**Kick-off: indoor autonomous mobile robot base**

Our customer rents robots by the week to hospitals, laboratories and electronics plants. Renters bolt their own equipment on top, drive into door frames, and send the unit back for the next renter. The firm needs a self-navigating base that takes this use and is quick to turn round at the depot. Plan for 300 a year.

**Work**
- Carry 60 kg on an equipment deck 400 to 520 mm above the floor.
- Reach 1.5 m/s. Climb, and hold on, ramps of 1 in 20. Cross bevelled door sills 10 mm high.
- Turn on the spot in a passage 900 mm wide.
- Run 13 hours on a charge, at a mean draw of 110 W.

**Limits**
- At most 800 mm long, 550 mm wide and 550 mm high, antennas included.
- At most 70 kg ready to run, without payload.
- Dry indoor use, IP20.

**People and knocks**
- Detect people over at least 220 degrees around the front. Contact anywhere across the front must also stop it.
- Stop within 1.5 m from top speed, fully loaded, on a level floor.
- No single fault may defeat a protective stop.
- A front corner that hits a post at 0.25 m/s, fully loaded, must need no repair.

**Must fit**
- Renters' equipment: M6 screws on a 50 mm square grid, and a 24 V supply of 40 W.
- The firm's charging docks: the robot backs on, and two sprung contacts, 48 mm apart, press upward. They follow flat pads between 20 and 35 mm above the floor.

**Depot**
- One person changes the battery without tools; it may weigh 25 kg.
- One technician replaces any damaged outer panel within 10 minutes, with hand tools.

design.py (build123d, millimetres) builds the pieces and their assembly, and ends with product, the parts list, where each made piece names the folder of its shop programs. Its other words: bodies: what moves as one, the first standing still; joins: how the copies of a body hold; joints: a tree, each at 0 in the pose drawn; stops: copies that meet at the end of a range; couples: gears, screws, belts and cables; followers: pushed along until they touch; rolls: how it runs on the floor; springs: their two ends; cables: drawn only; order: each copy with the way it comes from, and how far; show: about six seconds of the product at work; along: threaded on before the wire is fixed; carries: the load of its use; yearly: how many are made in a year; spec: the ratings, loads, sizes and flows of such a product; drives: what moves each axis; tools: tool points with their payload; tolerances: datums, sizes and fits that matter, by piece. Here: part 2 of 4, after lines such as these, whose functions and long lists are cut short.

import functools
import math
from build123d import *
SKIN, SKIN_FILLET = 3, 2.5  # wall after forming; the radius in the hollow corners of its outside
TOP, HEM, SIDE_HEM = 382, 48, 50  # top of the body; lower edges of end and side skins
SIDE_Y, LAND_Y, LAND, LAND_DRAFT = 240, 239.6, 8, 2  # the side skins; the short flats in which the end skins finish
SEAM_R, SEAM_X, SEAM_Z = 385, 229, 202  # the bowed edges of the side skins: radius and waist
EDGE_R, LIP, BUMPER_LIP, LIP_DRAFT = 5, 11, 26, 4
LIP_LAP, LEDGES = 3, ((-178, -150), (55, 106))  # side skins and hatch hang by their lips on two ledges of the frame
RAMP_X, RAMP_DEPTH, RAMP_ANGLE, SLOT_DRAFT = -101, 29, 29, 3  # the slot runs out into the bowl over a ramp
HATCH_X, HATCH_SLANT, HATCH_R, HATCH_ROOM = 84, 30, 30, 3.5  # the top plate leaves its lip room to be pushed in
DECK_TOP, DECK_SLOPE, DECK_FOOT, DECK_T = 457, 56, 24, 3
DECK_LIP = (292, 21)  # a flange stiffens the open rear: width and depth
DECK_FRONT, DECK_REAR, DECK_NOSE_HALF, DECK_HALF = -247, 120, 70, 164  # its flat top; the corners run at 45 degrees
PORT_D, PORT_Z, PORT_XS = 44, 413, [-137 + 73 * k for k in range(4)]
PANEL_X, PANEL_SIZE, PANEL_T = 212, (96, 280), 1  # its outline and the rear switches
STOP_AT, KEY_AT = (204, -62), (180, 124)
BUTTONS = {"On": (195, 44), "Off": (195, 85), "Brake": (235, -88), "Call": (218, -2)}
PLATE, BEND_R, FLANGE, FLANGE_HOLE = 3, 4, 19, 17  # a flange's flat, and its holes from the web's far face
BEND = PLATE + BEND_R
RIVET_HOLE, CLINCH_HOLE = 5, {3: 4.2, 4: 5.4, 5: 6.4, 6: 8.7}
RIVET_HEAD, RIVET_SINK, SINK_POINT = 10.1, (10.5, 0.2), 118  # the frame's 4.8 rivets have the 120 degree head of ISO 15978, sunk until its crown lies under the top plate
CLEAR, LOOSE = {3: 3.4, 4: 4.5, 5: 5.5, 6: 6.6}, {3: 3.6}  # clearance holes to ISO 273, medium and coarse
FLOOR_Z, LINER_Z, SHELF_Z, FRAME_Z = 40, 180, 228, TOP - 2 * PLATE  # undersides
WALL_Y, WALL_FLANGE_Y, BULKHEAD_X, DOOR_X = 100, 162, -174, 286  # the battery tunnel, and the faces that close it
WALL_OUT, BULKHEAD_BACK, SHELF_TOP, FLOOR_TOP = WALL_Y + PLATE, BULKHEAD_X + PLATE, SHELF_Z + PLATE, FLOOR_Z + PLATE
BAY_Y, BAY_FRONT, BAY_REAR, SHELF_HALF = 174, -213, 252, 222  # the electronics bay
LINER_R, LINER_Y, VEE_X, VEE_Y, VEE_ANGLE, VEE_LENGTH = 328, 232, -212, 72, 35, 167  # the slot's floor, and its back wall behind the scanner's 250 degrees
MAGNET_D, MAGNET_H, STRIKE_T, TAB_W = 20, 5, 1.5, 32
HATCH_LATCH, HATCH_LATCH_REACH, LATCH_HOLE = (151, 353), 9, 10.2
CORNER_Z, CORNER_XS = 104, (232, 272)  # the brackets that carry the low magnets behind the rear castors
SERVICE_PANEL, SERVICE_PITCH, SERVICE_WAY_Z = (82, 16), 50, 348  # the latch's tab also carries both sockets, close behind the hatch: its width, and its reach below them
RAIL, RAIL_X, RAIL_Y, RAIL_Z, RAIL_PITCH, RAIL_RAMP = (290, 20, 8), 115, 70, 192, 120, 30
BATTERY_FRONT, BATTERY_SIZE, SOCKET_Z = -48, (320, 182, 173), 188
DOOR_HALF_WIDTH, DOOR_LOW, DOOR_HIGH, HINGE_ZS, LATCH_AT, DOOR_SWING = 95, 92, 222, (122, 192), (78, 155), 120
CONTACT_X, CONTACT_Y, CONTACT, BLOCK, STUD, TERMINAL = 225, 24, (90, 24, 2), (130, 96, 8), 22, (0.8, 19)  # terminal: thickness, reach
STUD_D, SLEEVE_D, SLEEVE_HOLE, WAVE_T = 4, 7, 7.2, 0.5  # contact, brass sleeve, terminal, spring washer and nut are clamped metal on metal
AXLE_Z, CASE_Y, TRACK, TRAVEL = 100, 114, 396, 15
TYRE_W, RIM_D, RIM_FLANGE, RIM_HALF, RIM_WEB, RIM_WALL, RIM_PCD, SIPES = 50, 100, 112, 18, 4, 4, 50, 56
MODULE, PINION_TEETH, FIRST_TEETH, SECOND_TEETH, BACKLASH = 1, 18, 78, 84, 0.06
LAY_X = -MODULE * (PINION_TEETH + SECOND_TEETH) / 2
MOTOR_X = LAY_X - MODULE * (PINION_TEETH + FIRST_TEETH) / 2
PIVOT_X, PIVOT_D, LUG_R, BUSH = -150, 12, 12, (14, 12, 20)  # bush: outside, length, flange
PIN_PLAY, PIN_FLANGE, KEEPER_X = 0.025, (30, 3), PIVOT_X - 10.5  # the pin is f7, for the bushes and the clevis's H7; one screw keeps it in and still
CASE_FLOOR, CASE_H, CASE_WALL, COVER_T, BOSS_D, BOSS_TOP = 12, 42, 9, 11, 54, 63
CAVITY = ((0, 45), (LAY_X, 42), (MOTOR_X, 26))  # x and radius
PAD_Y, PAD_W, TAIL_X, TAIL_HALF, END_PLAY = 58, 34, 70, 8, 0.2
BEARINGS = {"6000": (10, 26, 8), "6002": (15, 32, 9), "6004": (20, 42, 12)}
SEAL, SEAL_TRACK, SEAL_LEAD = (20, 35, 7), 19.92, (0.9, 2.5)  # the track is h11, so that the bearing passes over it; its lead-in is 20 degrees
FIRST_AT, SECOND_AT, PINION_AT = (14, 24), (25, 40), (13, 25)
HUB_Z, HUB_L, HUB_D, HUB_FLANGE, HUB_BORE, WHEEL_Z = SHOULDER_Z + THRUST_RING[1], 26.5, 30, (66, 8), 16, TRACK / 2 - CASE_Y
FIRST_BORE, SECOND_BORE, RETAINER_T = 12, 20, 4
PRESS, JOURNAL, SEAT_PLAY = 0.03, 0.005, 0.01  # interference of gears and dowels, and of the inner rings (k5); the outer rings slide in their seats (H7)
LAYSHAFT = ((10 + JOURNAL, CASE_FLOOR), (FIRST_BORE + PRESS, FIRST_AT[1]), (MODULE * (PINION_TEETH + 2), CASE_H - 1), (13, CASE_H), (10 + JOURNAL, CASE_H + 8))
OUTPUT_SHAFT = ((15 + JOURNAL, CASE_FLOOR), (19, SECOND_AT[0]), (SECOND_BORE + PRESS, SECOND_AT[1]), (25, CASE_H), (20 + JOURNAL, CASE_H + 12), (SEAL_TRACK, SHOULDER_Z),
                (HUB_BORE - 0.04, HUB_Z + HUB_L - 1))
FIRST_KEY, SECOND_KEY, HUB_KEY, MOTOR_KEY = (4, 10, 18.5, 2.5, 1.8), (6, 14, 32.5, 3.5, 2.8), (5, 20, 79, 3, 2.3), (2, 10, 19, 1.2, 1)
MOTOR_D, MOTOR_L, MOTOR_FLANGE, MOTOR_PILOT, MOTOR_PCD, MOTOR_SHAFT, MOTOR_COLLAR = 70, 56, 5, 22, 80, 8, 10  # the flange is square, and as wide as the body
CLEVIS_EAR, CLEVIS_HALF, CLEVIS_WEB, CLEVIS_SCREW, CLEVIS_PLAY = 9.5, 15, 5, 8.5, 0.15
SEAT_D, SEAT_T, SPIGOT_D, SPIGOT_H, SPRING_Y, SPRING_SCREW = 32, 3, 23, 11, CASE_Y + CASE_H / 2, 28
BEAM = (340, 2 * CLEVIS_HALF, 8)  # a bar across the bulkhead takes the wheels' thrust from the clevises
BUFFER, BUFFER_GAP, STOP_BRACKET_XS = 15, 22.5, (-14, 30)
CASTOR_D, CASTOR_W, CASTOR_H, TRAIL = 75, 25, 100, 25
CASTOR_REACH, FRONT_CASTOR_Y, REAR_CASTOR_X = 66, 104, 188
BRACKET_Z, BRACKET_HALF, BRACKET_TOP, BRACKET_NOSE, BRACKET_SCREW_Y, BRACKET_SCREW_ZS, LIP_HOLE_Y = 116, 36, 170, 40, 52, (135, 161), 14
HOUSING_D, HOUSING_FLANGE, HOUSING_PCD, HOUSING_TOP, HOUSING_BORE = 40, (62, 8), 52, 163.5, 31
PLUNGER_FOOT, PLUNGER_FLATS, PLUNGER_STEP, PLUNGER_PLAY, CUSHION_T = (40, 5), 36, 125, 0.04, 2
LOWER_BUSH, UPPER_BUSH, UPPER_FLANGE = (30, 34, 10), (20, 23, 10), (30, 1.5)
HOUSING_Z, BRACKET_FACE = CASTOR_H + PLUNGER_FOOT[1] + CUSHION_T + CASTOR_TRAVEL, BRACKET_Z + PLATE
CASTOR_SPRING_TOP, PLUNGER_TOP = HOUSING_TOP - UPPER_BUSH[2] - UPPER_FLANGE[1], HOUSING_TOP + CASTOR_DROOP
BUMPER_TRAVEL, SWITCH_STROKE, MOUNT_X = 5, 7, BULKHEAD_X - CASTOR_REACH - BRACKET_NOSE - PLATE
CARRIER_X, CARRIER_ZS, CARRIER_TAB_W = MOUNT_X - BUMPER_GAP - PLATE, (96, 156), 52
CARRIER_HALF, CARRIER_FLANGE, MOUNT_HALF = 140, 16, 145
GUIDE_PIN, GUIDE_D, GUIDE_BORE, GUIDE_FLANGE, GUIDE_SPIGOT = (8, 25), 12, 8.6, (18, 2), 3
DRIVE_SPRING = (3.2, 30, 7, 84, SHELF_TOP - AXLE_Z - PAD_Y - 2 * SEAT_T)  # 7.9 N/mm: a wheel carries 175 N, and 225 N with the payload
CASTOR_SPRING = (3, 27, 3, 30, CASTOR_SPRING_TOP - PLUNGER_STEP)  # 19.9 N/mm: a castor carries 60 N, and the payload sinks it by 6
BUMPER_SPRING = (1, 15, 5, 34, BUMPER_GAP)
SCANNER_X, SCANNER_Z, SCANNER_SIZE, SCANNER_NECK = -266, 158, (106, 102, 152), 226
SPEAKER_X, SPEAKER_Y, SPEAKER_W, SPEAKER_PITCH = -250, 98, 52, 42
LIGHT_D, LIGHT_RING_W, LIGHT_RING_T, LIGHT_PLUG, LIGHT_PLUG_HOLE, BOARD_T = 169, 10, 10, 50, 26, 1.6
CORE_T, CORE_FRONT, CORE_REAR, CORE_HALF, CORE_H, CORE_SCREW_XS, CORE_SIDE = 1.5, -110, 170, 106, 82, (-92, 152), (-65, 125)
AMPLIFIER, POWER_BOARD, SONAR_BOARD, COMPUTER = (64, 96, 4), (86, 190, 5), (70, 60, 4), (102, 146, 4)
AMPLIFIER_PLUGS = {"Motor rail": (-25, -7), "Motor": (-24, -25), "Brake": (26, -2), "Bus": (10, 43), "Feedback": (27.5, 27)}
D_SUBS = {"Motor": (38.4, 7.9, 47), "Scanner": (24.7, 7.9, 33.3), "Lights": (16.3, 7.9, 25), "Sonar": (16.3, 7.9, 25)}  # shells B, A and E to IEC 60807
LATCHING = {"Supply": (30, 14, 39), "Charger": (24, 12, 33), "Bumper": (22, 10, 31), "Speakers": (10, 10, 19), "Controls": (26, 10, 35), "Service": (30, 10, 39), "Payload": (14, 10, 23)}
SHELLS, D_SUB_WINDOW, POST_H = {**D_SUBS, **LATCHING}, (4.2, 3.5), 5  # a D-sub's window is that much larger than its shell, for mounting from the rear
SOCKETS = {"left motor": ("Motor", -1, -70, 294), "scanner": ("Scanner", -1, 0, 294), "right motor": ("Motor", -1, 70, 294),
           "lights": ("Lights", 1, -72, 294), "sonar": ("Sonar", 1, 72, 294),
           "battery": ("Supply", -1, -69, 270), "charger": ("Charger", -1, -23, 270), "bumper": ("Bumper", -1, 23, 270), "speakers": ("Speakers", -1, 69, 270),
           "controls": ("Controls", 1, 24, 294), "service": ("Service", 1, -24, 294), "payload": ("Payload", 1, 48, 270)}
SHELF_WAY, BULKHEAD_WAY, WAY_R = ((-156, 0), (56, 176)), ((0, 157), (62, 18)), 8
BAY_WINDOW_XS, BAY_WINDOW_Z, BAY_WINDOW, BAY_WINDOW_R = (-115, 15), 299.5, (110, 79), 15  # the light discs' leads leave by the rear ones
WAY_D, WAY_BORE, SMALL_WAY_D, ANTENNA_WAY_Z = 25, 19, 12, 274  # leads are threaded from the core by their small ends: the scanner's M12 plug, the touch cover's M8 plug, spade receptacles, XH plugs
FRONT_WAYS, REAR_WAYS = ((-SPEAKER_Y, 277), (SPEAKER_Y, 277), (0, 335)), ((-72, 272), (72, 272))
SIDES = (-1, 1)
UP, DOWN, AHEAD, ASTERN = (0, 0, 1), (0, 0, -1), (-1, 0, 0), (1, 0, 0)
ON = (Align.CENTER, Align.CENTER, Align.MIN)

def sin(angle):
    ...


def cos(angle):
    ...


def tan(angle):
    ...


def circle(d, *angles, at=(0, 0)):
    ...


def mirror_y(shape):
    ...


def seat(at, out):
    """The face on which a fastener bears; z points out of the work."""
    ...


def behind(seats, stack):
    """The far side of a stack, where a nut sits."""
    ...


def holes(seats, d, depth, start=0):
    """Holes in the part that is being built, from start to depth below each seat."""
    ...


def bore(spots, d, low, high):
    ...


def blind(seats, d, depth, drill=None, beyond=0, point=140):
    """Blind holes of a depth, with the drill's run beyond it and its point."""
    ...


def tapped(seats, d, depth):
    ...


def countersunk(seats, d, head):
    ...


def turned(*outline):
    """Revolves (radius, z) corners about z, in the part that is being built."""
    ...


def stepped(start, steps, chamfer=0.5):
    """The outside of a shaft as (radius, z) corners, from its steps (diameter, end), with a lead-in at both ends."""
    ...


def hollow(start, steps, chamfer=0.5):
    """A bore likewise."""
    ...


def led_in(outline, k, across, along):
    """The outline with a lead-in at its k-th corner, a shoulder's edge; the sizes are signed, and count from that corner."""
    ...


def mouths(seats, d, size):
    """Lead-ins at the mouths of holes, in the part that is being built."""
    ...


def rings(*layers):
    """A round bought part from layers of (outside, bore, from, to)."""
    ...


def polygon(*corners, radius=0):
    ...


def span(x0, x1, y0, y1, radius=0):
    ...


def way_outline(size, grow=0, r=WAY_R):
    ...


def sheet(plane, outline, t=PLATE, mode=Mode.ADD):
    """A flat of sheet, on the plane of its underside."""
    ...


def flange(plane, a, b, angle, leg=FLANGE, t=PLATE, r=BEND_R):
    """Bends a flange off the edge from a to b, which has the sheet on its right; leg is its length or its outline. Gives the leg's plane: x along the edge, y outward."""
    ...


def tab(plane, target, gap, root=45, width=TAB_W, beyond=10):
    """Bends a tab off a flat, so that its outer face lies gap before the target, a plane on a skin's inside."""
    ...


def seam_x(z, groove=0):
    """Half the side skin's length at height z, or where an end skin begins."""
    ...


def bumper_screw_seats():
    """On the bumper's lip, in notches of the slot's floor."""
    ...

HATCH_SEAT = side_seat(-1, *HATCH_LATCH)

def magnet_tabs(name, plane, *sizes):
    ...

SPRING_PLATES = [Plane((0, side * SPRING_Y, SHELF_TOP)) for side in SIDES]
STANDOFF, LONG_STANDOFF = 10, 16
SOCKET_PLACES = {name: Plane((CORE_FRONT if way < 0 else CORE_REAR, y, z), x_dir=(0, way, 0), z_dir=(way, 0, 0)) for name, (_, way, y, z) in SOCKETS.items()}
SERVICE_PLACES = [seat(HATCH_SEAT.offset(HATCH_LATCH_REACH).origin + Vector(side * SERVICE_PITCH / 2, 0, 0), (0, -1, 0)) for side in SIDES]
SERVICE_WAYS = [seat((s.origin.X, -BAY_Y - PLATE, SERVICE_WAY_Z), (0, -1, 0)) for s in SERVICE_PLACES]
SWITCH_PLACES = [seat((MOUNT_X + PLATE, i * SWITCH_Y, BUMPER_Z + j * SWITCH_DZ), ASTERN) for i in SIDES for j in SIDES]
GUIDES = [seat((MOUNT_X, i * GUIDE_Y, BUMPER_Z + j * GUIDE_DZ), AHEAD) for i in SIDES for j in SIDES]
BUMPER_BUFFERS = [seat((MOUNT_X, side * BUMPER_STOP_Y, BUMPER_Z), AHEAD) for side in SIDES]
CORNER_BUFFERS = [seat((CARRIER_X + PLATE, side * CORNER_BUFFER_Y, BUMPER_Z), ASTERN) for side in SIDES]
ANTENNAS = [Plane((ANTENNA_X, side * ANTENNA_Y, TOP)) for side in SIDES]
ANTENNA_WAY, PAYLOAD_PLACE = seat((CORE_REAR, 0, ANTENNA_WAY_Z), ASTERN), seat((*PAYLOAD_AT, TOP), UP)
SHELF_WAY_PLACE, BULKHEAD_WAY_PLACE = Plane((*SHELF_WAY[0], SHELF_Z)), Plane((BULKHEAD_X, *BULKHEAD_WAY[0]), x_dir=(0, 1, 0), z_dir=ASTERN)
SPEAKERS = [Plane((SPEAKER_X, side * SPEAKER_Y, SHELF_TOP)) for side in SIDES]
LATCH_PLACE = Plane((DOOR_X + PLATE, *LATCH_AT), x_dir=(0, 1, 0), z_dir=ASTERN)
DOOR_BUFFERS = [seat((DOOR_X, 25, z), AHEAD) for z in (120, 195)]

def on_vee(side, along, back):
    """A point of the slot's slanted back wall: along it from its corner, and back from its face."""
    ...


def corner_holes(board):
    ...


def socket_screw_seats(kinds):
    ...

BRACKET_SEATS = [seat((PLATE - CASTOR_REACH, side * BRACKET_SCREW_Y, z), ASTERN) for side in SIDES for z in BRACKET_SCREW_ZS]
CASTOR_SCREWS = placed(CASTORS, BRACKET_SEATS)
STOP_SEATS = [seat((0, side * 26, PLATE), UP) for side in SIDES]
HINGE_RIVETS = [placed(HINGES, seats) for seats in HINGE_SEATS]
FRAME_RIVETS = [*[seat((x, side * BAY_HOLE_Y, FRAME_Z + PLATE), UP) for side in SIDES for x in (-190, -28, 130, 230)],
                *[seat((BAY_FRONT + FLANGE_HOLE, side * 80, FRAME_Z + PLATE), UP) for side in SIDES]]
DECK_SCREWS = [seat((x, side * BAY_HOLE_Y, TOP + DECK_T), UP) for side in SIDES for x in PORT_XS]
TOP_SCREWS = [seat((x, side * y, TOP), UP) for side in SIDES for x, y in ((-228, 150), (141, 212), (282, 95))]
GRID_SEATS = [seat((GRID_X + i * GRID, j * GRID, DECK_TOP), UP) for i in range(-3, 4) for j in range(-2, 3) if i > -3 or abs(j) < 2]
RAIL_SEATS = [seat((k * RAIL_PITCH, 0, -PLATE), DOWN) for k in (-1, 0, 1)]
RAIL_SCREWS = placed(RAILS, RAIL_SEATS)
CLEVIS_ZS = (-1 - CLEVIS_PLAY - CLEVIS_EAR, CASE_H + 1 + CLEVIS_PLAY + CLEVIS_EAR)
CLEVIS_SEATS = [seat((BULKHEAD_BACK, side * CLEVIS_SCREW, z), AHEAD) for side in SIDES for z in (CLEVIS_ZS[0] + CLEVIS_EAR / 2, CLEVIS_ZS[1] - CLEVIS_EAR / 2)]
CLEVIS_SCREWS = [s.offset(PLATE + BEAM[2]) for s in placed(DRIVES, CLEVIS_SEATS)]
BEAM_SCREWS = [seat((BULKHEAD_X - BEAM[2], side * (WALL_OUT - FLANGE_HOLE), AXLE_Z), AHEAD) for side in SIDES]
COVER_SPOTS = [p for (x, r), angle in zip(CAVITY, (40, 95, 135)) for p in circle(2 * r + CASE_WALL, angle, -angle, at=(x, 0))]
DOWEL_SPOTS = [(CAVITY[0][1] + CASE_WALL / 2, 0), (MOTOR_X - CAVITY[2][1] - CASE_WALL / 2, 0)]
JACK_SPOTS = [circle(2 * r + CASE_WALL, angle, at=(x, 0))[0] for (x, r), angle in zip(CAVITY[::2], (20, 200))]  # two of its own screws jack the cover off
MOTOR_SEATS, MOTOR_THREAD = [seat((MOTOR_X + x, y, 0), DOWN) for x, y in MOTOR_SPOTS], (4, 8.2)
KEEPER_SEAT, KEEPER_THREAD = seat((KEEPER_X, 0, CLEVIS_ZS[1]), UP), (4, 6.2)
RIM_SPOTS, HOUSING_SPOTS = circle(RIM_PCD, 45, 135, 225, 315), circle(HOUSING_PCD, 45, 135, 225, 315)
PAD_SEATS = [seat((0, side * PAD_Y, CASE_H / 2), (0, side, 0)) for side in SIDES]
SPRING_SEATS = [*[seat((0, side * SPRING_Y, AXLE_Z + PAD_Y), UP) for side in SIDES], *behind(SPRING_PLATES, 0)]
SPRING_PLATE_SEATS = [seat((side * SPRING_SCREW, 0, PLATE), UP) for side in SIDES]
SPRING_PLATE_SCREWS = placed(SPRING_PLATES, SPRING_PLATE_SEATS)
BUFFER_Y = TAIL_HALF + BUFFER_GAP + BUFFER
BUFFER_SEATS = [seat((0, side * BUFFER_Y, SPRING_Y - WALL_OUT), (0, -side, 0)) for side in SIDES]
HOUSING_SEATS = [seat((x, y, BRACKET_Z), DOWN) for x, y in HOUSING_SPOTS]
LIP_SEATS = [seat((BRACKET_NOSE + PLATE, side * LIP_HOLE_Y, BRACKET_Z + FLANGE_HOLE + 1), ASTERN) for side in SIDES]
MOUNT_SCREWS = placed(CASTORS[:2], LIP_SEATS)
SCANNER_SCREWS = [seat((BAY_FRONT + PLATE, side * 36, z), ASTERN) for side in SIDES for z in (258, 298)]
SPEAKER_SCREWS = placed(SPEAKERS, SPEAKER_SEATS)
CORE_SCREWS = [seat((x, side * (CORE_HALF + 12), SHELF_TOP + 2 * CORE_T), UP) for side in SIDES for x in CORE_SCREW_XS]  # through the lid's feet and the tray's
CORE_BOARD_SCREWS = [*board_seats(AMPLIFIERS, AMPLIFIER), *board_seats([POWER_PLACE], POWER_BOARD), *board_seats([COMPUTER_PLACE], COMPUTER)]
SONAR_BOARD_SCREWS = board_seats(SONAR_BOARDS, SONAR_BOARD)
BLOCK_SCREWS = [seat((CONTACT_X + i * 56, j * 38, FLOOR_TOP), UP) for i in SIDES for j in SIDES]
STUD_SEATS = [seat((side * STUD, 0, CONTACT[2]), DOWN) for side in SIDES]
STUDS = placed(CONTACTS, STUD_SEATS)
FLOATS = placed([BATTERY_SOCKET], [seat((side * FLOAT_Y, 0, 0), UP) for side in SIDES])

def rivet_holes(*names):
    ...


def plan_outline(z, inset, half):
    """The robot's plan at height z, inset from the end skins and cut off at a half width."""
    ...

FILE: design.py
def make_floor_pan():
    front, half = BULKHEAD_BACK + BEND, WALL_OUT - BEND_R
    with BuildPart() as pan:
        base = sheet(Plane.XY.offset(FLOOR_Z), span(front, DOOR_X + 10, -half, half))
        for x0, x1 in ((-48, 48), (104, REAR_CASTOR_X - 28), (REAR_CASTOR_X + 28, 280)):  # the rear castors swing through the gap
            flange(base, (x0, half), (x1, half), 90)
            flange(base, (x1, -half), (x0, -half), 90)
        flange(base, (front, -60), (front, 60), 90)
        sheet(base, Pos(CONTACT_X, 0) * span(-44, 44, -38, 38, 5), mode=Mode.SUBTRACT)  # the contacts' studs stand clear of the metal
        rivet_holes("Floor rivet", "Bulkhead rivet")
        holes([*RAIL_SCREWS, *BLOCK_SCREWS], LOOSE[3], PLATE)
    return pan.part


def tunnel_wall(side):
    """A wall of the battery tunnel, drawn on the left. The left one carries the door's hinges, and the right one takes its latch."""
    low, high, front, step = FLOOR_Z + BEND + 1, SHELF_Z - BEND, BULKHEAD_BACK + BEND, LINER_Z - 4
    rear = DOOR_X - BEND_R if side < 0 else DOOR_X + 10
    with BuildPart() as wall:
        web = sheet(Plane.XZ.offset(WALL_Y), polygon((front, low), (rear, low), (rear, high), (-148, high), (-148, step), (front, step)))
        flange(web, (-105, high), (225, high), 90, WALL_FLANGE_Y - WALL_Y - BEND)
        flange(web, (front, 70), (front, step - 4), -90)
        if side < 0:
            flange(web, (rear, high - 4), (rear, DOOR_LOW), 90)
            holes(HINGE_RIVETS[0], RIVET_HOLE, 2 * PLATE)
        else:
            sheet(web, span(DOOR_X - 9, DOOR_X - 4, LATCH_AT[1] - 30, LATCH_AT[1] + 10, 1), mode=Mode.SUBTRACT)
        holes([seat((MOTOR_X, -WALL_OUT, AXLE_Z), (0, -1, 0))], MOTOR_D + 16, PLATE)
        holes(SPRING_SEATS[2:3], SEAT_D + 4, 0, -2 * PLATE)
        holes(SPRING_PLATE_SCREWS, CLINCH_HOLE[5], 3 * PLATE)
        holes(CORE_SCREWS, CLINCH_HOLE[4], 2 * CORE_T + 2 * PLATE)
        holes(BEAM_SCREWS, CLINCH_HOLE[5], BEAM[2] + 2 * PLATE)
        holes(RAIL_SCREWS, LOOSE[3], PLATE)
        rivet_holes("Floor rivet", "Bulkhead rivet", "Battery stop rivet", "Stop bracket rivet", "Corner bracket rivet", "Shelf rivet")
        holes(CASTOR_SCREWS[8:], CLINCH_HOLE[6], 2 * PLATE)
    return wall.part


def make_left_wall():
    return tunnel_wall(-1)


def make_right_wall():
    with BuildPart() as wall:
        add(mirror_y(tunnel_wall(1)))
    return wall.part


def make_front_bulkhead():
    top = LINER_Z - 2 - BEND
    half = [(WALL_OUT, FLOOR_Z + BEND), (WALL_OUT + 12, 80), (185, 80), (210, 114), (210, 163), (190, top)]
    with BuildPart() as bulkhead:
        web = sheet(Plane.YZ.offset(BULKHEAD_X), polygon(*half, *[(-y, z) for y, z in half[::-1]], radius=5))
        flange(web, (-180, top), (180, top), -90)  # it carries the pull of the castors' upper screws to the walls
        magnet_tabs("Front bulkhead", web)
        rivet_holes("Bulkhead rivet")
        holes(CASTOR_SCREWS[:8], CLINCH_HOLE[6], 2 * PLATE)
        holes([*CLEVIS_SCREWS, *BEAM_SCREWS], CLEAR[5], BEAM[2] + PLATE)
        holes(SONAR_BOARD_SCREWS[:4], CLINCH_HOLE[3], LONG_STANDOFF + BOARD_T)
        sheet(BULKHEAD_WAY_PLACE, way_outline(BULKHEAD_WAY[1]), mode=Mode.SUBTRACT)
    return bulkhead.part


STANDOFF_WAYS = [s.offset(PLATE + BEAM[2] - LONG_STANDOFF - BOARD_T) for s in SONAR_BOARD_SCREWS[:4] if s.origin.Z < AXLE_Z]


def make_pivot_beam():
    with BuildPart() as beam:
        with BuildSketch(Plane.YZ.offset(BULKHEAD_X)):
            with Locations((0, AXLE_Z)):
                Rectangle(*BEAM[:2])
        extrude(amount=-BEAM[2])
        holes([*CLEVIS_SCREWS, *BEAM_SCREWS, *STANDOFF_WAYS], CLEAR[5], BEAM[2])
    return beam.part


def make_right_corner_bracket():
    (front, rear), root = CORNER_XS, WALL_OUT + BEND
    with BuildPart() as bracket:
        base = sheet(Plane.XY.offset(CORNER_Z), polygon((front, root), (rear, root), (rear, 196), (232, 218), (187, 218), (187, 198), (216, 198), (front, 182)))
        flange(base, (rear, root), (front, root), -90)
        magnet_tabs("Right corner bracket", base, 20)
        rivet_holes("Corner bracket rivet")
    return bracket.part


def make_left_corner_bracket():
    with BuildPart() as bracket:
        add(mirror_y(make_right_corner_bracket()))
    return bracket.part


def make_battery_stop():
    half, low, high = WALL_Y - BEND, 152, 220
    with BuildPart() as stop:
        web = sheet(Plane.YZ.offset(BATTERY_FRONT - PLATE), span(-half, half, low, high))
        flange(web, (half, high), (half, low), -90)
        flange(web, (-half, low), (-half, high), -90)
        sheet(web, Pos(0, SOCKET_Z) * span(-23.5, 23.5, -11.5, 11.5, 2), mode=Mode.SUBTRACT)
        holes(FLOATS, CLINCH_HOLE[4], PLATE)
        rivet_holes("Battery stop rivet")
    return stop.part


def make_battery_rail():
    """Its rear end is a ramp, which leads the battery in."""
    half = RAIL[0] / 2
    with BuildPart() as rail:
        with BuildSketch(Plane.XZ):
            Polygon((-half, 0), (half, 0), (half - RAIL[2] / tan(RAIL_RAMP), RAIL[2]), (-half, RAIL[2]), align=None)
        extrude(amount=RAIL[1] / 2, both=True)
        holes(RAIL_SEATS, 3, PLATE + RAIL[2])
    return rail.part


def make_battery_door():
    with BuildPart() as door:
        web = sheet(Plane.YZ.offset(DOOR_X), span(-DOOR_HALF_WIDTH, DOOR_HALF_WIDTH, DOOR_LOW + BEND, DOOR_HIGH, 4))
        magnet_tabs("Battery door", flange(web, (30, DOOR_LOW + BEND), (-30, DOOR_LOW + BEND), 90, 15), 20)
        holes(HINGE_RIVETS[1], RIVET_HOLE, 2 * PLATE)
        holes([LATCH_PLACE], 16.2, PLATE)
        holes(DOOR_BUFFERS, CLEAR[4], PLATE)
    return door.part


def make_shelf():
    """The floor of the payload bay, and the ceiling of the scanner's slot."""
    with BuildPart() as shelf:
        base = sheet(Plane.XY.offset(SHELF_Z), plan_outline(SHELF_Z, LIP + 14, SHELF_HALF))
        magnet_tabs("Shelf", base, 22)
        sheet(base, span(-400, BAY_FRONT + 1, -SCANNER_SIZE[1] / 2 - 2, SCANNER_SIZE[1] / 2 + 2, 2), mode=Mode.SUBTRACT)
        sheet(SHELF_WAY_PLACE, way_outline(SHELF_WAY[1]), mode=Mode.SUBTRACT)
        rivet_holes("Bay floor rivet", "Slot wall rivet", "Shelf rivet")
        holes(SPRING_PLATES, SEAT_D + 4, PLATE)
        holes(SPRING_PLATE_SCREWS, CLEAR[5], 2 * PLATE)
        holes(CORE_SCREWS, CLEAR[4], 2 * CORE_T + PLATE)
        holes(SPEAKERS, SPEAKER_W - 6, PLATE)
        holes(SPEAKER_SCREWS, 3, 2 * PLATE)
    return shelf.part


def bay_wall(ways):
    low, high = SHELF_TOP + BEND, FRAME_Z - BEND
    with BuildPart() as wall:
        web = sheet(Plane.XZ.offset(BAY_Y), span(BAY_FRONT, BAY_REAR, low, high))
        flange(web, (BAY_FRONT, high), (BAY_REAR - 8, high), 90)
        flange(web, (BAY_REAR - 8, low), (BAY_FRONT, low), 90)
        for x in BAY_WINDOW_XS:
            sheet(web, Pos(x, BAY_WINDOW_Z) * way_outline(BAY_WINDOW, r=BAY_WINDOW_R), mode=Mode.SUBTRACT)
        rivet_holes("Bay floor rivet", "Bay corner rivet")
        holes(FRAME_RIVETS, RIVET_HOLE, 2 * PLATE)
        holes(DECK_SCREWS, CLINCH_HOLE[5], DECK_T + 3 * PLATE)
        if ways:
            holes(ways, WAY_D, PLATE)
    return wall.part


def make_left_bay_wall():
    return bay_wall(SERVICE_WAYS)


def make_right_bay_wall():
    with BuildPart() as wall:
        add(mirror_y(bay_wall([])))
    return wall.part


def bay_bulkhead(x, angle):
    """The web and three flanges of a bulkhead across the bay, in the part that is being built."""
    half, low, high = BAY_Y - BEND, SHELF_TOP + BEND, FRAME_Z - BEND
    web = sheet(Plane.YZ.offset(x), span(-half, half, low, high))
    flange(web, (half, high - 4), (half, low + 4), angle)
    flange(web, (-half, low + 4), (-half, high - 4), angle)
    flange(web, (half - 4, low), (4 - half, low), angle)
    return web, half - 4, high


def make_scanner_bulkhead():
    with BuildPart() as bulkhead:
        web, half, high = bay_bulkhead(BAY_FRONT, 90)
        flange(web, (-half, high), (half, high), 90)
        rivet_holes("Bay floor rivet", "Bay corner rivet")
        holes(FRAME_RIVETS, RIVET_HOLE, 2 * PLATE)
        holes(SCANNER_SCREWS, CLEAR[6], PLATE)  # their play lets the scan plane be levelled
        holes([seat((BAY_FRONT, y, z), AHEAD) for y, z in FRONT_WAYS], WAY_D, PLATE)
    return bulkhead.part


def make_rear_bulkhead():
    with BuildPart() as bulkhead:
        bay_bulkhead(BAY_REAR - PLATE, -90)
        rivet_holes("Bay floor rivet", "Bay corner rivet")
        holes(SONAR_BOARD_SCREWS[4:], CLINCH_HOLE[3], STANDOFF + BOARD_T)
        holes([seat((BAY_REAR, y, z), ASTERN) for y, z in REAR_WAYS], WAY_D, PLATE)
    return bulkhead.part


def make_top_frame():
    with BuildPart() as frame:
        base = sheet(Plane.XY.offset(FRAME_Z), plan_outline(TOP, LIP + 9, SHELF_HALF))
        for ends in LEDGES:
            sheet(base, span(*ends, LIP - LIP_LAP - SIDE_Y, SIDE_Y - LIP + LIP_LAP, 3))
        magnet_tabs("Top frame", base, 16)
        tab(base, HATCH_SEAT, HATCH_LATCH_REACH, 8, *SERVICE_PANEL)
        holes(SERVICE_PLACES, 20.2, PLATE)
        holes([HATCH_SEAT.offset(HATCH_LATCH_REACH + PLATE)], LATCH_HOLE, PLATE)
        sheet(base, span(-178, 262, -165, 165, 20), mode=Mode.SUBTRACT)
        blind(FRAME_RIVETS, *RIVET_SINK, point=SINK_POINT)
        holes(FRAME_RIVETS, RIVET_HOLE, PLATE)
        holes(DECK_SCREWS, CLEAR[5], 3 * PLATE)
        holes(TOP_SCREWS, CLINCH_HOLE[4], 2 * PLATE)
    return frame.part


def control_holes(depth):
    for spots, d in (([STOP_AT, *BUTTONS.values()], 16.2), ([KEY_AT], 19.2)):
        bore(spots, d, TOP - PLATE - 1, TOP + depth)


def make_top_plate():
    with BuildPart() as plate:
        sheet(Plane.XY.offset(TOP - PLATE), plan_outline(TOP, LIP + 0.8, SIDE_Y))
        control_holes(1)
        holes(ANTENNAS, 6.5, PLATE)
        holes([PAYLOAD_PLACE], 20.2, PLATE)
        sheet(Plane.XY.offset(TOP - PLATE), span(HATCH_X - 3, seam_x(TOP) + 5, -SIDE_Y, LIP + HATCH_ROOM - SIDE_Y, 1), mode=Mode.SUBTRACT)  # room for the hatch's lip
        holes(DECK_SCREWS, CLEAR[5], 2 * PLATE)
        countersunk(TOP_SCREWS, CLEAR[4], 9)
    return plate.part


def make_control_panel():
    """A legend plate that the switches clamp to the top."""
    with BuildPart() as panel:
        with BuildSketch(Plane((PANEL_X, 0, TOP))):
            RectangleRounded(*PANEL_SIZE, 8)
        extrude(amount=PANEL_T)
        control_holes(PANEL_T + 1)
    return panel.part


def make_deck():
    """A flat top with five facets, each turned in as a foot. The corner seams are left unwelded."""
    set_back, mitre, gap, thin = 2 * DECK_T * tan(DECK_SLOPE / 2), tan(22.5), 0.15, {"t": DECK_T, "r": DECK_T}
    length = (DECK_TOP - TOP) / sin(DECK_SLOPE) - set_back - 2 * DECK_T / tan(DECK_SLOPE / 2)
    front, half, nose = DECK_FRONT + set_back, DECK_HALF - set_back, DECK_NOSE_HALF - set_back * mitre
    corners = [Vector(x, side * y) for side in SIDES for x, y in ((DECK_REAR, half), (front + half - nose, half), (front, nose))[::-side]]
    with BuildPart() as deck:
        top = sheet(Plane.XY.offset(DECK_TOP - DECK_T), polygon(*corners), DECK_T)
        for k, (a, b) in enumerate(zip(corners, corners[1:])):
            way, width = (b - a).normalized(), (b - a).length
            left, right = k > 0, k < 4  # the ends that meet another facet
            flare = lambda s: (DECK_T * sin(DECK_SLOPE) + s * cos(DECK_SLOPE)) * mitre - gap
            x0, x1 = lambda s: -left * (flare(s) + 0.5), lambda s: width - 0.5 * left + right * flare(s)
            facet = flange(top, a + way * 0.5 * left, b - way * 0.5 * right, -DECK_SLOPE, polygon((x0(0), 0), (x1(0), 0), (x1(length), length), (x0(length), length)), **thin)
            start, end, cut = x0(length) + 1.5 * left, x1(length) - 1.5 * right, DECK_FOOT * mitre
            flange(facet, (start, length), (end, length), DECK_SLOPE - 180, polygon((0, 0), (end - start, 0), (end - start - cut * right, DECK_FOOT), (cut * left, DECK_FOOT)), **thin)
        holes([seat((x, side * (DECK_HALF + (DECK_TOP - PORT_Z) / tan(DECK_SLOPE)), PORT_Z), (0, side * sin(DECK_SLOPE), cos(DECK_SLOPE))) for side in SIDES for x in PORT_XS], PORT_D, DECK_T)
        holes(DECK_SCREWS, CLEAR[5], DECK_T)
        edge, lip = DECK_REAR - 2 * DECK_T, DECK_LIP[0] / 2
        sheet(top, span(edge - DECK_T, DECK_REAR + 1, -lip - DECK_T, lip + DECK_T), DECK_T, Mode.SUBTRACT)
        sheet(top, span(edge - 2 * DECK_T, edge, -lip, lip), DECK_T)
        flange(top, (edge, lip), (edge, -lip), -90, DECK_LIP[1] - 2 * DECK_T, **thin)
        holes(GRID_SEATS, CLINCH_HOLE[6], DECK_T)
    return deck.part


def make_slot_floor():
    """The black plate under the scan plane; the bumper slides beneath it."""
    crease = circle(2 * LINER_R, 145)[0]
    half = [(-SEAM_X - 4, LINER_Y), (RAMP_X - 18, LINER_Y), on_vee(1, VEE_LENGTH, -3), on_vee(1, VEE_LENGTH - 1, BEND + FLANGE), (VEE_X + BEND + FLANGE, VEE_Y - 13)]
    with BuildPart() as liner:
        with BuildSketch(Plane.XY.offset(LINER_Z)):
            with BuildLine():
                Polyline(crease, *half, *[(x, -y) for x, y in (*half[::-1], crease)])
                ThreePointArc((crease[0], -crease[1]), (-LINER_R, 0), crease)
            make_face()
            with Locations((SCANNER_X, 0)):
                Circle(49.5, mode=Mode.SUBTRACT)
        extrude(amount=PLATE)
        bore([(s.origin.X, s.origin.Y) for s in bumper_screw_seats()], 14, LINER_Z, LINER_Z + PLATE)  # notches for the driver
        rivet_holes("Slot floor rivet")
    return liner.part


def make_slot_wall():
    low, high, set_back = LINER_Z + PLATE + BEND, SHELF_Z - BEND, BEND * tan(VEE_ANGLE / 2)
    half, length = VEE_Y - set_back, VEE_LENGTH - set_back
    with BuildPart() as wall:
        web = sheet(Plane.YZ.offset(VEE_X), span(-half, half, low, high))
        for a, b in (((half, high), (half, low)), ((-half, low), (-half, high))):
            wing = flange(web, a, b, VEE_ANGLE, span(0, high - low, 0, length))
            flange(wing, (0, 40), (0, length), 90)
            flange(wing, (high - low, length), (high - low, 40), 90)
        rivet_holes("Slot floor rivet", "Slot wall rivet")
    return wall.part


def make_magnet_strike():
    with BuildPart() as strike:
        Cylinder(MAGNET_D / 2, STRIKE_T, align=ON)
    return strike.part


def make_contact_block():
    """It hangs under the floor, whose underside is z = 0."""
    with BuildPart() as block:
        with BuildSketch():
            RectangleRounded(*BLOCK[:2], 8)
        extrude(amount=-BLOCK[2])
        for seats, d in ((BLOCK_SCREWS, 3), (STUDS, SLEEVE_HOLE)):
            bore([(s.origin.X - CONTACT_X, s.origin.Y) for s in seats], d, -BLOCK[2], 0)
    return block.part


def make_charge_contact():
    with BuildPart() as contact:
        with BuildSketch():
            RectangleRounded(*CONTACT[:2], 6)
        extrude(amount=CONTACT[2])
        bore([(s.origin.X, 0) for s in STUD_SEATS], STUD_D, 0, CONTACT[2])
    return contact.part


# ---- Castor mounts and bumper
def make_castor_bracket():
    """About the castor's axis, with the floor at z = 0 and the chassis toward -x."""
    back, nose, half, height = BEND - CASTOR_REACH, BRACKET_NOSE - BEND, BRACKET_HALF - BEND_R, BRACKET_TOP - BRACKET_Z - BEND
    length = nose - 4 - back
    with BuildPart() as bracket:
        base = sheet(Plane.XY.offset(BRACKET_Z), span(back, nose, -half, half))
        cheek = flange(base, (back, half), (nose - 4, half), 90, polygon((0, 0), (length, 0), (length, 16), (25, height), (0, height)))
        flange(cheek, (0, 3), (0, height), -90)
        cheek = flange(base, (nose - 4, -half), (back, -half), 90, polygon((0, 0), (length, 0), (length, height), (length - 25, height), (0, 16)))
        flange(cheek, (length, height), (length, 3), -90)
        flange(base, (nose, half - 4), (nose, 4 - half), 90, FLANGE + 2)
        bore([(0, 0)], HOUSING_D + 0.3, BRACKET_Z, BRACKET_FACE)
        holes(HOUSING_SEATS, CLEAR[5], PLATE)
        holes(BRACKET_SEATS, CLEAR[6], PLATE)
        holes(LIP_SEATS, CLINCH_HOLE[5], 2 * PLATE)
    return bracket.part


FLANGE_TOP, FOOT_TOP = BRACKET_FACE + HOUSING_FLANGE[1], CASTOR_H + PLUNGER_FOOT[1]
HOUSING_OUTSIDE = stepped(HOUSING_Z, ((HOUSING_D, BRACKET_FACE), (HOUSING_FLANGE[0], FLANGE_TOP), (HOUSING_D, HOUSING_TOP)))
HOUSING_INSIDE = led_in(hollow(HOUSING_Z, ((LOWER_BUSH[1], HOUSING_Z + LOWER_BUSH[2]), (HOUSING_BORE, HOUSING_TOP - UPPER_BUSH[2]), (UPPER_BUSH[1], HOUSING_TOP))), 5, 1, 1)
PLUNGER_OUTSIDE = led_in(stepped(CASTOR_H, ((PLUNGER_FOOT[0], FOOT_TOP), (LOWER_BUSH[0] - PLUNGER_PLAY, PLUNGER_STEP), (UPPER_BUSH[0] - PLUNGER_PLAY, PLUNGER_TOP))), 4, -0.5, -1)
PLUNGER_THREADS = ((12, 24), (6, 17))  # the castor's stem from below, the stop screw from above


def make_castor_housing():
    with BuildPart() as housing:
        turned(*HOUSING_OUTSIDE, *HOUSING_INSIDE[::-1])
        bore(HOUSING_SPOTS, 5, BRACKET_FACE, FLANGE_TOP)
    return housing.part


def make_castor_plunger():
    """A spanner holds the flats of its foot while the castor is screwed in or out."""
    with BuildPart() as plunger:
        turned((0, CASTOR_H), *PLUNGER_OUTSIDE, (0, PLUNGER_TOP))
        Box(2 * PLUNGER_FOOT[0], PLUNGER_FLATS, 2 * PLUNGER_TOP, align=ON, mode=Mode.INTERSECT)
        tapped([seat((0, 0, CASTOR_H), DOWN)], *PLUNGER_THREADS[0])
        tapped([seat((0, 0, PLUNGER_TOP), UP)], *PLUNGER_THREADS[1])
    return plunger.part


def coil(wire, outside, coils, free, fitted):
    return rings((outside, outside - 2 * wire, 0, fitted))


def make_castor_spring():
    return coil(*CASTOR_SPRING)


def make_drive_spring():
    return coil(*DRIVE_SPRING)


def make_bumper_spring():
    return coil(*BUMPER_SPRING)


def make_bumper_mount():
    with BuildPart() as mount:
        sheet(Plane.YZ.offset(MOUNT_X), polygon(*[(side * y, z) for side in SIDES for y, z in ((MOUNT_HALF, CARRIER_ZS[1]), (MOUNT_HALF, 112), (66, CARRIER_ZS[0]))[::-side]], radius=5))
        holes(MOUNT_SCREWS, CLEAR[5], PLATE)
        holes(BUMPER_BUFFERS, CLEAR[4], PLATE)
        holes(GUIDES, GUIDE_D, PLATE)
        holes(SWITCH_PLACES, 12.2, PLATE)
    return mount.part


def make_bumper_carrier():
    with BuildPart() as carrier:
        web = sheet(Plane.YZ.offset(CARRIER_X), span(-CARRIER_HALF, CARRIER_HALF, *CARRIER_ZS))
        magnet_tabs("Bumper carrier", web, 22, CARRIER_TAB_W)
        flange(web, (CARRIER_HALF, CARRIER_ZS[0]), (-CARRIER_HALF, CARRIER_ZS[0]), 90, CARRIER_FLANGE)  # it stiffens the web out to the corner buffers
        holes(CORNER_BUFFERS, CLEAR[6], PLATE)
        for lip in behind(bumper_screw_seats(), SKIN + 0.04):
            tab(web, lip, 0, 22)
        holes(bumper_screw_seats(), CLINCH_HOLE[4], SKIN + PLATE)
        holes(GUIDES, 6.1, 0, CARRIER_X - MOUNT_X)
        holes(MOUNT_SCREWS, 13, 0, CARRIER_X - MOUNT_X)  # for the driver
    return carrier.part


GUIDE_ENDS = (-PLATE - GUIDE_FLANGE[1], GUIDE_SPIGOT)
GUIDE_OUTSIDE = stepped(GUIDE_ENDS[0], ((GUIDE_FLANGE[0], -PLATE), (GUIDE_D + 0.1, GUIDE_ENDS[1])))


def make_bumper_guide():
    """The shoulder screw's head holds its flange to the mount. Its bore is short and wide, so that the carrier can rock."""
    with BuildPart() as guide:
        turned((GUIDE_BORE / 2, GUIDE_ENDS[0]), *GUIDE_OUTSIDE, (GUIDE_BORE / 2, GUIDE_ENDS[1]))
    return guide.part

# ---- Drive: a two-stage spur gear case, 20.2 to 1, that is its own swing arm. It is packed with grease; cover and motor go on with liquid sealant
def capsule(grow):
    """The outline round the three shafts."""
    leans = [math.degrees(math.acos((a[1] - b[1]) / (b[0] - a[0]))) for a, b in zip(CAVITY, CAVITY[1:])]
    at = lambda k, angle: circle(2 * (CAVITY[k][1] + grow), angle, at=(CAVITY[k][0], 0))[0]
    with BuildSketch() as outline:
        with BuildLine():
            ThreePointArc(at(0, -leans[0]), at(0, 0), at(0, leans[0]))
            ThreePointArc(at(2, leans[1]), at(2, 180), at(2, -leans[1]))
            for a, b in (leans, (-leans[0], -leans[1])):
                Line(at(0, a), at(1, a))
                ThreePointArc(at(1, a), at(1, (a + b) / 2), at(1, b))
                Line(at(1, b), at(2, b))
        make_face()
    return outline.sketch


def case_outline():
    with BuildSketch() as outline:
        add(capsule(CASE_WALL))
        Rectangle(PAD_W, 2 * PAD_Y)
        with Locations((MOTOR_X, 0)):
            RectangleRounded(MOTOR_D, MOTOR_D, 6)
        with Locations(((PIVOT_X + MOTOR_X) / 2, 0)):
            SlotCenterToCenter(MOTOR_X - PIVOT_X, 2 * LUG_R)
        with Locations((TAIL_X / 2 + 5, 0)):
            Rectangle(TAIL_X + 10, 2 * TAIL_HALF)
        offset(amount=8, kind=Kind.INTERSECTION)
        offset(amount=-8, kind=Kind.ARC)
    return outline.sketch


def bearing_seat(x, name, face, way, play=0):
    """A seat that is sunk from a face, with a lead-in, and a relief under the inner ring."""
    _, outside, width = BEARINGS[name]
    r, floor = (outside + SEAT_PLAY) / 2, face + way * (width + play)
    outline = [(0, face), (r + 0.5, face), (r, face + way * 0.5), (r, floor), (r - 2.5, floor), (r - 2.5, floor + way * 0.5), (0, floor + way * 0.5)]
    add(Solid.revolve(polygon(*[(x + p, 0, z) for p, z in outline]), 360, Axis((x, 0, 0), UP)), mode=Mode.SUBTRACT)


def make_gear_case():
    with BuildPart() as case:
        extrude(case_outline(), amount=CASE_H, dir=UP)
        extrude(Pos(0, 0, CASE_FLOOR) * capsule(0), amount=CASE_H, dir=UP, mode=Mode.SUBTRACT)
        bearing_seat(0, "6002", CASE_FLOOR, -1, END_PLAY)
        bearing_seat(LAY_X, "6000", CASE_FLOOR, -1, END_PLAY)
        bore([(MOTOR_X, 0)], MOTOR_PILOT, 0, CASE_FLOOR)
        bore([(PIVOT_X, 0)], BUSH[0], 0, CASE_H)
        mouths([seat((MOTOR_X, 0, 0), DOWN)], MOTOR_PILOT, 0.5)
        mouths([seat((PIVOT_X, 0, 0), DOWN), seat((PIVOT_X, 0, CASE_H), UP)], BUSH[0], 1)
        tapped(MOTOR_SEATS, *MOTOR_THREAD)
        tapped([seat((x, y, CASE_H), UP) for x, y in COVER_SPOTS], 4, 11)
        blind([seat((x, y, CASE_H), UP) for x, y in DOWEL_SPOTS], 4 - PRESS, 8, 3.8, 1)
        mouths([seat((x, y, CASE_H), UP) for x, y in DOWEL_SPOTS], 4, 0.4)
        tapped(PAD_SEATS, 4, 8)  # either pad takes the spring, so that one case serves both sides
    return case.part


def make_gear_cover():
    top = CASE_H + COVER_T
    with BuildPart() as cover:
        extrude(Pos(0, 0, CASE_H) * capsule(CASE_WALL), amount=COVER_T, dir=UP)
        with Locations((0, 0, top)):
            Cylinder(BOSS_D / 2, BOSS_TOP - top, align=ON)
        bearing_seat(0, "6004", CASE_H, 1)
        bearing_seat(LAY_X, "6000", CASE_H, 1)
        bore([(0, 0)], SEAL[1] - 3, CASE_H, BOSS_TOP)
        bore([(0, 0)], SEAL[1], BOSS_TOP - SEAL[2], BOSS_TOP)
        chamfer([e for e in cover.edges().group_by(Axis.Z)[-1] if e.radius < BOSS_D / 2 - 1], 0.5)
        bore(COVER_SPOTS, CLEAR[4], CASE_H, top)
        bore(DOWEL_SPOTS, 4.02, CASE_H, top)
        mouths([seat((x, y, CASE_H), DOWN) for x, y in DOWEL_SPOTS], 4, 0.4)
        bore(JACK_SPOTS, 4, CASE_H, top)
    return cover.part


def teeth(count):
    """An involute gear's outline, 20 degrees, with a tooth on +x."""
    pitch = MODULE * count / 2
    base, root, tip = pitch * cos(20), pitch - 1.25 * MODULE, pitch + MODULE
    involute = lambda r: math.degrees(math.sqrt(max(r * r / base ** 2 - 1, 0)) - math.acos(min(base / r, 1)))
    half = lambda r: 90 / count - math.degrees(BACKLASH / 2 / pitch) + involute(pitch) - involute(r)
    at, foot = lambda r, angle: Vector(r * cos(angle), r * sin(angle)), max(base, root + 0.3)
    edges = []
    for a in (360 * k / count for k in range(count)):
        heel = half(foot) + math.degrees(0.25 / root)
        for side in SIDES:
            edges.append(Edge.make_three_point_arc(*(at(r, a + side * half(r)) for r in (foot, (foot + tip) / 2, tip))))
            edges.append(Edge.make_line(at(foot, a + side * half(foot)), at(root, a + side * heel)))
        edges += [Edge.make_line(at(tip, a - half(tip)), at(tip, a + half(tip))), Edge.make_line(at(root, a + heel), at(root, a + 360 / count - heel))]
    return Face(Wire(edges))


def keyway(d, key, low, high):
    """Broached in a hub, toward +x."""
    sheet(Plane.XY.offset(low), span(0, d / 2 + key[4], -key[0] / 2, key[0] / 2), high - low, Mode.SUBTRACT)


def key_place(d, key):
    return Plane((round(d) / 2 - key[3], 0, key[2]), x_dir=UP, z_dir=ASTERN)


def key_shape(key):
    with BuildPart() as part:
        with BuildSketch():
            SlotOverall(key[1], key[0])
        extrude(amount=key[0])
    return part.part


def key_seat(d, key):
    add(key_place(d, key).location * key_shape(key), mode=Mode.SUBTRACT)


def gear(count, d, key, low, high, lightening=None):
    with BuildPart() as wheel:
        sheet(Plane.XY.offset(low), teeth(count), high - low)
        outline = [(0, low), *hollow(low, ((d, high),), 0.3), (0, high)]
        revolve(polygon(*[(r, 0, z) for r, z in outline]), axis=Axis.Z, mode=Mode.SUBTRACT)
        keyway(d, key, low, high)
        if lightening:
            bore(circle(lightening[0], *range(30, 390, 60)), lightening[1], low, high)
    return wheel.part


# Gears: teeth, bore, key, faces, and the circle and size of their lightening holes
GEARS = {"Motor pinion": (PINION_TEETH, MOTOR_SHAFT + 0.03, MOTOR_KEY, *PINION_AT, None),
         "First gear": (FIRST_TEETH, FIRST_BORE, FIRST_KEY, *FIRST_AT, (46, 18)), "Second gear": (SECOND_TEETH, SECOND_BORE, SECOND_KEY, *SECOND_AT, (54, 18))}


def make_motor_pinion():
    return gear(*GEARS["Motor pinion"])


def make_first_gear():
    return gear(*GEARS["First gear"])


def make_second_gear():
    return gear(*GEARS["Second gear"])


LAYSHAFT_OUTSIDE = stepped(CASE_FLOOR - BEARINGS["6000"][2], LAYSHAFT)
OUTPUT_OUTSIDE = led_in(stepped(CASE_FLOOR - BEARINGS["6002"][2], OUTPUT_SHAFT), 12, -SEAL_LEAD[0], -SEAL_LEAD[1])
AXLE_THREAD = (6, 15)


def make_layshaft():
    low, high = LAYSHAFT[1][1], LAYSHAFT[2][1]
    with BuildPart() as shaft:
        turned((0, LAYSHAFT_OUTSIDE[0][1]), *LAYSHAFT_OUTSIDE, (0, LAYSHAFT_OUTSIDE[-1][1]))
        bore([(0, 0)], 30, low, high)
        sheet(Plane.XY.offset(low), teeth(PINION_TEETH), high - low)
        key_seat(FIRST_BORE, FIRST_KEY)
    return shaft.part


def make_output_shaft():
    end = OUTPUT_OUTSIDE[-1][1]
    with BuildPart() as shaft:
        turned((0, OUTPUT_OUTSIDE[0][1]), *OUTPUT_OUTSIDE, (0, end))
        key_seat(SECOND_BORE, SECOND_KEY)
        key_seat(HUB_BORE, HUB_KEY)
        tapped([seat((0, 0, end), UP)], *AXLE_THREAD)
    return shaft.part


HUB_FACE = WHEEL_Z - RIM_WEB
HUB_OUTSIDE = stepped(HUB_Z, ((HUB_D + 2, HUB_FACE - HUB_FLANGE[1]), (HUB_FLANGE[0], HUB_FACE), (HUB_D - 0.06, HUB_Z + HUB_L)))
HUB_INSIDE = hollow(HUB_Z, ((HUB_BORE, HUB_Z + HUB_L),), 0.3)
RIM_OUTSIDE = stepped(0, ((RIM_D, RIM_HALF), (RIM_FLANGE, RIM_HALF + 3)))
RIM_INSIDE = hollow(0, ((HUB_D, RIM_WEB), (RIM_D - 2 * RIM_WALL, RIM_HALF + 3)))


def make_wheel_hub():
    with BuildPart() as hub:
        turned(*HUB_OUTSIDE, *HUB_INSIDE[::-1])
        keyway(HUB_BORE, HUB_KEY, HUB_Z, HUB_Z + HUB_L)
        bore(RIM_SPOTS, 6, HUB_FACE - HUB_FLANGE[1], HUB_FACE)
    return hub.part


def make_retaining_washer():
    with BuildPart() as washer:
        Cylinder(HUB_D / 2, RETAINER_T, align=ON)
        bore([(0, 0)], CLEAR[6], 0, RETAINER_T)
    return washer.part


def make_rim_half():
    with BuildPart() as rim:
        turned(*RIM_OUTSIDE, *RIM_INSIDE[::-1])
        bore(RIM_SPOTS, CLEAR[6], 0, RIM_WEB)
    return rim.part


def clevis_gap():
    with BuildSketch(Plane.XZ) as gap:
        with Locations((BULKHEAD_BACK + CLEVIS_WEB, sum(CLEVIS_ZS) / 2)):
            RectangleRounded(50, CLEVIS_ZS[1] - CLEVIS_ZS[0] - 2 * CLEVIS_EAR, 5.5, align=(Align.MIN, Align.CENTER))
    return gap.sketch


CLEVIS_END, CLEVIS_MOUTH = PIVOT_X + LUG_R + 1, 1
PIN_ENDS = (CLEVIS_ZS[0] + 0.5, CLEVIS_ZS[1] + PIN_FLANGE[1])
PIN_STEPS = ((PIVOT_D - PIN_PLAY, CLEVIS_ZS[1]), (PIN_FLANGE[0], PIN_ENDS[1]))
PIN_OUTSIDE = stepped(PIN_ENDS[0], PIN_STEPS, 0.8)


def make_pivot_clevis():
    with BuildPart() as clevis:
        sheet(Plane.XY.offset(CLEVIS_ZS[0]), span(BULKHEAD_BACK, CLEVIS_END, -CLEVIS_HALF, CLEVIS_HALF), CLEVIS_ZS[1] - CLEVIS_ZS[0])
        extrude(clevis_gap(), amount=CLEVIS_HALF, both=True, mode=Mode.SUBTRACT)
        chamfer(clevis.edges().filter_by(Axis.Y).group_by(Axis.X)[-1].sort_by(Axis.Z)[1:3], CLEVIS_MOUTH)
        bore([(PIVOT_X, 0)], PIVOT_D, *CLEVIS_ZS)
        mouths([seat((PIVOT_X, 0, CLEVIS_ZS[1]), UP)], PIVOT_D, 0.5)
        tapped(CLEVIS_SEATS, 5, 11)
        tapped([KEEPER_SEAT], *KEEPER_THREAD)
    return clevis.part


def make_pivot_pin():
    with BuildPart() as pin:
        turned((0, PIN_ENDS[0]), *PIN_OUTSIDE, (0, PIN_ENDS[1]))
        bore([(KEEPER_X - PIVOT_X, 0)], CLEAR[4], CLEVIS_ZS[1], PIN_ENDS[1])
    return pin.part


SEAT_OUTSIDE = stepped(0, ((SEAT_D, SEAT_T), (SPIGOT_D, SPIGOT_H)), 1)


def make_spring_seat():
    with BuildPart() as part:
        turned((CLEAR[4] / 2, 0), *SEAT_OUTSIDE, (CLEAR[4] / 2, SPIGOT_H))
    return part.part


def make_spring_plate():
    with BuildPart() as plate:
        sheet(Plane.XY, span(-SPRING_SCREW - 10, SPRING_SCREW + 10, -20, 20, 8))
        holes(SPRING_PLATE_SEATS, CLEAR[5], PLATE)
        bore([(0, 0)], CLINCH_HOLE[4], 0, PLATE)
    return plate.part


def make_stop_bracket():
    """It carries the buffers above and below the gear case's tail."""
    (front, rear), half, reach = STOP_BRACKET_XS, BUFFER_Y - BEND_R, SPRING_Y - WALL_OUT + 10 - BEND
    with BuildPart() as bracket:
        web = sheet(Plane.XY, span(front, rear, -half, half))
        flange(web, (front, half), (rear, half), 90, reach)
        flange(web, (rear, -half), (front, -half), 90, reach)
        holes(STOP_SEATS, RIVET_HOLE, PLATE)
        holes(BUFFER_SEATS, CLEAR[4], PLATE)
    return bracket.part


# ---- Electronics: the core's case, and the bare boards
def socket_cutout(kind):
    """A D-sub's window runs out into the holes of its posts."""
    w, h, pitch = SHELLS[kind]
    with BuildSketch() as window:
        if kind in D_SUBS:
            RectangleRounded(w + D_SUB_WINDOW[0], h + D_SUB_WINDOW[1], 3.3)
            SlotCenterToCenter(pitch, 3.1)
        else:
            RectangleRounded(w + 1, h + 1, 1.5)
    return window.sketch


def make_core_tray():
    bend, thin = 2 * CORE_T, {"t": CORE_T, "r": CORE_T}
    front, rear, half = CORE_FRONT + bend, CORE_REAR - bend, CORE_HALF - bend
    with BuildPart() as tray:
        base = sheet(Plane.XY.offset(SHELF_TOP), span(front, rear, -half, half), CORE_T)
        for x in CORE_SCREW_XS:
            sheet(base, span(x - 9, x + 9, -CORE_HALF - 19, CORE_HALF + 19, 4), CORE_T)
        flange(base, (front, -half), (front, half), 90, CORE_H - bend - CORE_T - 0.3, **thin)
        flange(base, (rear, half), (rear, -half), 90, CORE_H - bend - CORE_T - 0.3, **thin)
        x0, x1 = CORE_SIDE
        flange(base, (x0, half), (x1, half), 90, 18, **thin)
        flange(base, (x1, -half), (x0, -half), 90, 18, **thin)
        for name, (kind, *_) in SOCKETS.items():
            sheet(SOCKET_PLACES[name].offset(-CORE_T), socket_cutout(kind), CORE_T, Mode.SUBTRACT)
        holes(socket_screw_seats(LATCHING), CLEAR[3], CORE_T)
        holes([ANTENNA_WAY], SMALL_WAY_D, CORE_T)
        holes(CORE_SCREWS, CLEAR[4], 2 * CORE_T)
        holes(CORE_BOARD_SCREWS, CLINCH_HOLE[3], STANDOFF + BOARD_T)
    return tray.part


def make_core_lid():
    """It lifts off with the core in place and plugged."""
    half, height, thin = CORE_HALF + 0.2 - CORE_T, CORE_H - 5 * CORE_T, {"t": CORE_T, "r": CORE_T}
    with BuildPart() as lid:
        top = sheet(Plane.XY.offset(SHELF_TOP + CORE_H - CORE_T), span(CORE_FRONT, CORE_REAR, -half, half), CORE_T)
        sides = [flange(top, (x0, y), (x1, y), -90, height, **thin) for x0, x1, y in ((CORE_FRONT, CORE_REAR, half), (CORE_REAR, CORE_FRONT, -half))]
        for side in sides:
            for along in (abs(x - side.origin.X) for x in CORE_SCREW_XS):
                flange(side, (along - 9, height), (along + 9, height), 90, 16, **thin)
        with BuildSketch(Plane(((CORE_FRONT + CORE_REAR) / 2, 0, top.origin.Z))):
            with GridLocations(20, 90, 12, 2):
                SlotOverall(60, 5, rotation=90)
        extrude(amount=CORE_T, mode=Mode.SUBTRACT)
        with BuildSketch(*sides):
            with Locations(((CORE_REAR - CORE_FRONT) / 2, 36)):
                with GridLocations(20, 0, 12, 1):
                    SlotOverall(30, 5, rotation=90)
        extrude(amount=CORE_T, mode=Mode.SUBTRACT)
        holes(CORE_SCREWS, CLEAR[4], CORE_T)
    return lid.part


def bare_board(board):
    with BuildPart() as part:
        Box(*board[:2], BOARD_T, align=ON)
        bore(corner_holes(board), 3.2, 0, BOARD_T)
    return part.part


def make_amplifier_board():
    with BuildPart() as board:
        add(bare_board(AMPLIFIER))
        bore([tuple(Vector(AMPLIFIER_PLUGS["Motor"]) + Vector(5.62, 5.33))[:2]], 1.8, 0, BOARD_T)  # for the peg of the Mega-Fit header
    return board.part


def make_power_board():
    return bare_board(POWER_BOARD)


def make_sonar_board():
    return bare_board(SONAR_BOARD)


LIGHT_SPOTS = circle(LIGHT_D - LIGHT_RING_W, 45, 135, 225, 315)


def make_light_board():
    with BuildPart() as board:
        Cylinder(LIGHT_D / 2, BOARD_T, align=ON)
        bore(LIGHT_SPOTS, 3.2, 0, BOARD_T)
    return board.part


def make_light_ring():
    """Side-emitting LEDs stand close to its bore, and shine through it under the cover's skirt, onto the bowl."""
    with BuildPart() as ring:
        Cylinder(LIGHT_D / 2, LIGHT_RING_T, align=ON)
        Cylinder(LIGHT_D / 2 - LIGHT_RING_W, LIGHT_RING_T, align=ON, mode=Mode.SUBTRACT)
        bore(LIGHT_SPOTS, 3, 0, LIGHT_RING_T)
    return ring.part


# ---- Bought parts, drawn simply
HEADS = {"ISO4762": {3: (5.5, 3), 4: (7, 4), 5: (8.5, 5), 6: (10, 6)}, "ISO7380": {3: (5.7, 1.65), 4: (7.6, 2.2), 5: (9.5, 2.75), 6: (10.5, 3.3)},
         "ISO10642": {3: (6.7, 1.85), 4: (9, 2.5)}, "ISO7045": {3: (5.6, 2.4)}}
KEYS = {3: 2, 4: 2.5, 5: 3, 6: 4}


@functools.cache
def screw(name):
    kind, size = name.split()
    d, length = map(float, size.lstrip("M").split("x"))
    head, height = HEADS[kind][d]
    shank = [(0, -length), (0.4 * d, -length), (d / 2, 0.1 * d - length)]
    with BuildPart() as part:
        if kind == "ISO10642":
            turned(*shank, (d / 2, -height), (head / 2, 0), (0, 0))
        else:
            crown = 0.9 if kind == "ISO4762" else 0.55
            turned(*shank, (d / 2, 0), (head / 2, 0), (head / 2, height * (2 * crown - 0.9)), (head / 2 * crown, height), (0, height))
        with BuildSketch(Plane.XY.offset(0 if kind == "ISO10642" else height)):
            if kind == "ISO7045":
                Rectangle(0.9 * d, 0.2 * d)
                Rectangle(0.2 * d, 0.9 * d)
            else:
                RegularPolygon((KEYS[d] + (kind == "ISO4762") * (0.5 if d < 5 else 1)) / 2, 6, major_radius=False)
        extrude(amount=-0.55 * height, mode=Mode.SUBTRACT)
    return part.part


@functools.cache
def nut(d, across, height):
    with BuildPart() as part:
        with BuildSketch():
            RegularPolygon(across / 2, 6, major_radius=False)
            Circle(d / 2, mode=Mode.SUBTRACT)
        extrude(amount=height)
    return part.part


@functools.cache
def clinch_nut(d):
    return rings((CLINCH_HOLE[d], d, -0.9, 0), ({4: 7.9, 5: 8.7, 6: 11}[d], d, 0, 2 if d < 6 else 4))
